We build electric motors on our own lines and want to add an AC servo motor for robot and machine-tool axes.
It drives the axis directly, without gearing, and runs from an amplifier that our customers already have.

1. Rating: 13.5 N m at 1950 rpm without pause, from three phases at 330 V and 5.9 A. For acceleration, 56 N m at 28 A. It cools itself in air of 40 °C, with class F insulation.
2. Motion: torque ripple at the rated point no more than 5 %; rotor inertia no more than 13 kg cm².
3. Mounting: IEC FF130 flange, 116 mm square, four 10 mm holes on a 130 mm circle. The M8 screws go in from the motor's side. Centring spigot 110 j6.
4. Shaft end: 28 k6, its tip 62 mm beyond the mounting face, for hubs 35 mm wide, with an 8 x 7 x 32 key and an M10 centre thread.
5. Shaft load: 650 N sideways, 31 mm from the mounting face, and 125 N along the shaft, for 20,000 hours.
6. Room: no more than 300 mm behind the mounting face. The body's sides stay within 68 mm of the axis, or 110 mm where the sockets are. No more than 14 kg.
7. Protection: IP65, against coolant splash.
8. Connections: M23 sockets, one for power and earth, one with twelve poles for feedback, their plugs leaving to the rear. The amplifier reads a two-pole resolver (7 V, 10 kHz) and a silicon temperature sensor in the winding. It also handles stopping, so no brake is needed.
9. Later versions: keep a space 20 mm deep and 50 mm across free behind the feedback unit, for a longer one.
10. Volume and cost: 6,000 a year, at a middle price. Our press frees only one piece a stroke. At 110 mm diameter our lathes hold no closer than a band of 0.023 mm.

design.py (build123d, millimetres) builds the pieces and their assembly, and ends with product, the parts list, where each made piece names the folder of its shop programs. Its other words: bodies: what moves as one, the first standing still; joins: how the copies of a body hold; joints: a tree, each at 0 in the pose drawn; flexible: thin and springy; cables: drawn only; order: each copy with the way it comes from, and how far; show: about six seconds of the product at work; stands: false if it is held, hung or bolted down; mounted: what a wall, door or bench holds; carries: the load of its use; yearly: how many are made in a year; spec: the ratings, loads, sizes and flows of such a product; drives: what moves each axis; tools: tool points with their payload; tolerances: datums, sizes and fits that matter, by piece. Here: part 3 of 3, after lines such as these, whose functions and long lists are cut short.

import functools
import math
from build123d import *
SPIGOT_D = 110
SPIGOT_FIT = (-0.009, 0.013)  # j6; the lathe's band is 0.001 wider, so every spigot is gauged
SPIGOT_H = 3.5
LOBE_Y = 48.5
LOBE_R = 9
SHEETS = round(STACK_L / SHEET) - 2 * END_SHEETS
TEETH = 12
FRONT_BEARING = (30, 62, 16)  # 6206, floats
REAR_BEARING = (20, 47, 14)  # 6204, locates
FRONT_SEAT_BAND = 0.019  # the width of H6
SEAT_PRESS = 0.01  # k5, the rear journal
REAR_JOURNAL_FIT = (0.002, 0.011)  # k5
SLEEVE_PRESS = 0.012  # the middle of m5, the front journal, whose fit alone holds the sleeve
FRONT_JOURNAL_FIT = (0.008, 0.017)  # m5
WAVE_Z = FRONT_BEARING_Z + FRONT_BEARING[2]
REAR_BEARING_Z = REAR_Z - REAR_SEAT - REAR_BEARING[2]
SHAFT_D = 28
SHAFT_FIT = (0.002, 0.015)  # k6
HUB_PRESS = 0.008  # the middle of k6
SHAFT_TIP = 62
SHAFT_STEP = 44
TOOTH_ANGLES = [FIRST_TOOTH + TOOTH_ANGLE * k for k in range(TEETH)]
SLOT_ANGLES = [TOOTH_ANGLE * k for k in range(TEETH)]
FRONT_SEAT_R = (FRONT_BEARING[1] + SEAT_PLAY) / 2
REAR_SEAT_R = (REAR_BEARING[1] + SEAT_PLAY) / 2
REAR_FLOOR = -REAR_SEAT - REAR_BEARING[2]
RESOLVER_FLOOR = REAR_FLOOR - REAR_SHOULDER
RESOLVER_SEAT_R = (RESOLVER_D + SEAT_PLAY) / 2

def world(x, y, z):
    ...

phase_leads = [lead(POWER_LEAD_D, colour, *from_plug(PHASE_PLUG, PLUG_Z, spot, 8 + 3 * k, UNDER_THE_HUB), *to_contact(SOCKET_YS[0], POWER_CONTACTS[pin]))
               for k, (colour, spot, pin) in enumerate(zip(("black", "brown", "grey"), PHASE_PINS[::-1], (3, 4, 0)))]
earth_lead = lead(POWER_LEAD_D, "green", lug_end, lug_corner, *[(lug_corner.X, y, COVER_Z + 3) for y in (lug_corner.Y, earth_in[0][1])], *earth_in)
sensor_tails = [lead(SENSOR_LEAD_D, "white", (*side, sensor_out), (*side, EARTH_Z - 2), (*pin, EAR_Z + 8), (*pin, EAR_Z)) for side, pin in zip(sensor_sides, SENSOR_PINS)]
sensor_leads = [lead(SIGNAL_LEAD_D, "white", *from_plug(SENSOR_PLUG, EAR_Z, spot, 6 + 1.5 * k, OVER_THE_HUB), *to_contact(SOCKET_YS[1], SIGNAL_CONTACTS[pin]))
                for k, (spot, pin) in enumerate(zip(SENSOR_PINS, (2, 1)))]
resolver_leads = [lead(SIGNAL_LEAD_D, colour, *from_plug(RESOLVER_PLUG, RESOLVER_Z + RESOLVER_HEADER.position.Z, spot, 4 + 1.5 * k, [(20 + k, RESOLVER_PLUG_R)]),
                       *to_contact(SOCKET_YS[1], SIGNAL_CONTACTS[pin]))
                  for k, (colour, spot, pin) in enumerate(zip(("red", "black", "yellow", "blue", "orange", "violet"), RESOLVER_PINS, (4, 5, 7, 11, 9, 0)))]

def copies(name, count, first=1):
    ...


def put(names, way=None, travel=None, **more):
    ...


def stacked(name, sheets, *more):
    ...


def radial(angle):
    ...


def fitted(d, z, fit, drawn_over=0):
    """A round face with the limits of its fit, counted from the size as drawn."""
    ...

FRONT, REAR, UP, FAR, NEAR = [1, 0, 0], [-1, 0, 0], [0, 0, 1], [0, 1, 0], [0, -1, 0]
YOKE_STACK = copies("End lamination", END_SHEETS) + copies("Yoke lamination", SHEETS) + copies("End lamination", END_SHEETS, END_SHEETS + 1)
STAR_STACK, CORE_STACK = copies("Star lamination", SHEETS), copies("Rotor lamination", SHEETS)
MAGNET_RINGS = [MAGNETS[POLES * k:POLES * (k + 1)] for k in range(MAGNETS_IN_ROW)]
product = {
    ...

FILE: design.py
    # Power: the amplifier gives 3 x 330 V, 5.9 A (28 A peak) at the power socket; three 1.5 mm2 leads run to the phase plug, and the
    #   board joins four coils in series to each phase and the phases in star.
    # Earth: a lead runs from the power socket, whose shell is on that contact, to the rear shield. From there bare metal is screwed on bare metal:
    #   both shields on the end faces of the welded yoke, which are brushed free of coating, the yoke on the star's tips, the housing on the
    #   collar, the sockets and the cover on the housing.
    # Resolver: 7 V, 10 kHz, 50 mA from the amplifier at the feedback socket; two leads each for excitation, sine and cosine run to the resolver plug.
    # Temperature sensor: 2 mA from the amplifier, through the feedback socket, two leads, the sensor plug, and the sensor's own double-insulated leads.
    # There is no brake or fan. The fuses, the current limit, the stop and safe torque off are the amplifier's, and so is the trip on the sensor.
    "cables": [*phase_leads, earth_lead, *sensor_tails, *sensor_leads, *resolver_leads],
    # All screws but the earth screw go in with medium threadlocker, and the shaft seal with grease between its lips; neither is drawn
    "order": [
        stacked("yoke", YOKE_STACK),
        stacked("star", STAR_STACK),
        stacked("front core", CORE_STACK[SHEETS // 2:], *[put(ring, FRONT, 65) for ring in MAGNET_RINGS[1::-1]]),
        stacked("rear core", CORE_STACK[:SHEETS // 2], *[put(ring, REAR, 65) for ring in MAGNET_RINGS[2:]]),
        *[{"group": f"wound bobbin {k}", "steps": [put(f"Bobbin-{k}"), put(f"Coil-{k}", in_place="wound")]} for k in range(1, TEETH + 1)],
        {"group": "board", "steps": [put("Wiring board-1"), put("Phase header-1", REAR, 10)]},
        {"group": "stator", "steps": [
            put("@star"),
            *[put(f"@wound bobbin {k + 1}", radial(angle), 25) for k, angle in enumerate(TOOTH_ANGLES)],
            *[put(f"Phase separator-{k + 1}", radial(angle), 25) for k, angle in enumerate(SLOT_ANGLES)],
            put("@yoke", FRONT, 140),  # at 130 C, so that its notches slide over the teeth
            put("@board", REAR, 20),
            put("Temperature sensor-1", REAR, 40),
            put("Potting-1", in_place="poured")]},
        {"group": "rear shield", "steps": [
            put("Rear shield-1"),
            put([*copies("Dowel", 3, 2), "Rear O-ring-1"], FRONT, 30),
            put(["Rear bearing inner ring-1", "Rear bearing outer ring-1"], FRONT, 40),
            put("Clamp plate-1", FRONT, 25),
            put(copies("Clamp screw", 3), REAR, 30)]},
        {"group": "rotor", "steps": [
            put("Shaft-1"),
            put("Front balancing ring-1", REAR, 200),
            put("@front core", REAR, 200),
            put("@rear core", REAR, 140),
            put("Balancing ring-1", REAR, 80),
            put("Bandage-1", in_place="wound"),
            put(["Front bearing inner ring-1", "Front bearing outer ring-1"], FRONT, 100),
            put("Seal sleeve-1", FRONT, 80),
            put("@rear shield", REAR, 80),  # a tube through the throat presses on the bearing's inner ring
            put("Circlip-1", REAR, 50),
            put("Resolver key-1", UP, 10)]},
        # the housing is wired and tested on the bench: each socket's crimped leads go through its bush, and their contacts then click into the plugs
        *[{"group": name.lower(), "steps": [put(f"{name}-1"), put(f"Socket gasket-{k}", NEAR, 10)]} for k, name in enumerate(("Power socket", "Feedback socket"), 1)],
        {"group": "housing", "steps": [
            put("Rear housing-1"),
            put(copies("Lead bush", 2), FAR, 15),
            put("@power socket", FAR, 20),
            put("@feedback socket", FAR, 20),
            put(copies("Socket screw", 8), FAR, 50)]},
        {"group": "cover", "steps": [put("End cover-1"), put("Cover seal-1", FRONT, 10)]},
        put("Front shield-1"),
        put(["Dowel-1", "Front O-ring-1", "Wave washer-1"], REAR, 60),
        put("@stator", REAR, 30),
        put("@rotor", REAR, 280),
        put(copies("Tie screw", 4), REAR, 180),
        put("Shaft seal-1", FRONT, 70),
        put(["Resolver stator-1", "Resolver rotor-1"], REAR, 45),
        put("Resolver nut-1", REAR, 20),
        put(copies("Resolver washer", 3), REAR, 40),
        put(copies("Resolver screw", 3), REAR, 45),
        put("Resolver guard-1", REAR, 30),
        put("Sensor header-1", REAR, 30),
        put("Housing gasket-1", REAR, 70),
        put("@housing", REAR, 70),
        put(copies("Housing screw", 4), REAR, 75),
        put("Earth lug-1", REAR, 60),
        put("Earth washer-1", REAR, 60),
        put("Earth screw-1", REAR, 65),
        put(["Phase plug-1", "Sensor plug-1", "Resolver plug-1"], REAR, 60),
        put("@cover", REAR, 15),
        put(copies("Cover screw", 4), REAR, 20),
        put("Key-1", UP, 15),
    ],
    "show": [{"move": {"shaft": 90}, "seconds": 0.8}, {"move": {"shaft": 180}, "seconds": 0.8}, {"move": {"shaft": -180}, "seconds": 1.4},
             {"move": {"shaft": 1080}, "seconds": 3, "steady": True}],
    # the seats of bearing and resolver are both H6 and in line, so that the resolver's halves stay concentric
    "tolerances": {"Rear shield": {"datums": [[0, LOBE_Y + LOBE_R - 1, 0], [0, REAR_SEAT_R, REAR_FLOOR + 1]],
                                   "features": [{"at": [0, REAR_SEAT_R, REAR_FLOOR + 1], "size": [-0.016, 0]},
                                                {"at": [0, RESOLVER_SEAT_R, RESOLVER_FLOOR - 1], "size": [-0.016, 0], "position": 0.02}]},
                   "Front shield": {"features": [fitted(SPIGOT_D, SPIGOT_H / 2, SPIGOT_FIT),
                                                 {"at": [0, FRONT_SEAT_R, WAVE_Z - 1], "size": [-FRONT_SEAT_BAND, 0]}]},
                   "Shaft": {"features": [fitted(SHAFT_D, SHAFT_STEP / 2, SHAFT_FIT, HUB_PRESS),
                                          fitted(FRONT_BEARING[0], WAVE_Z, FRONT_JOURNAL_FIT, SLEEVE_PRESS),
                                          fitted(REAR_BEARING[0], REAR_BEARING_Z + 1, REAR_JOURNAL_FIT, SEAT_PRESS)]}},
    "spec": {"grams": 12600, "volts": 330, "watts": 2800, "ip": 65, "mates": [["Front shield-1", "PCD 130"]],
             "loads": [{"on": "Shaft-1", "newtons": 650, "way": [0, 0, -1], "at": world(0, 0, SHAFT_TIP / 2)}, {"joint": "shaft", "newton_metres": 56}]},
}
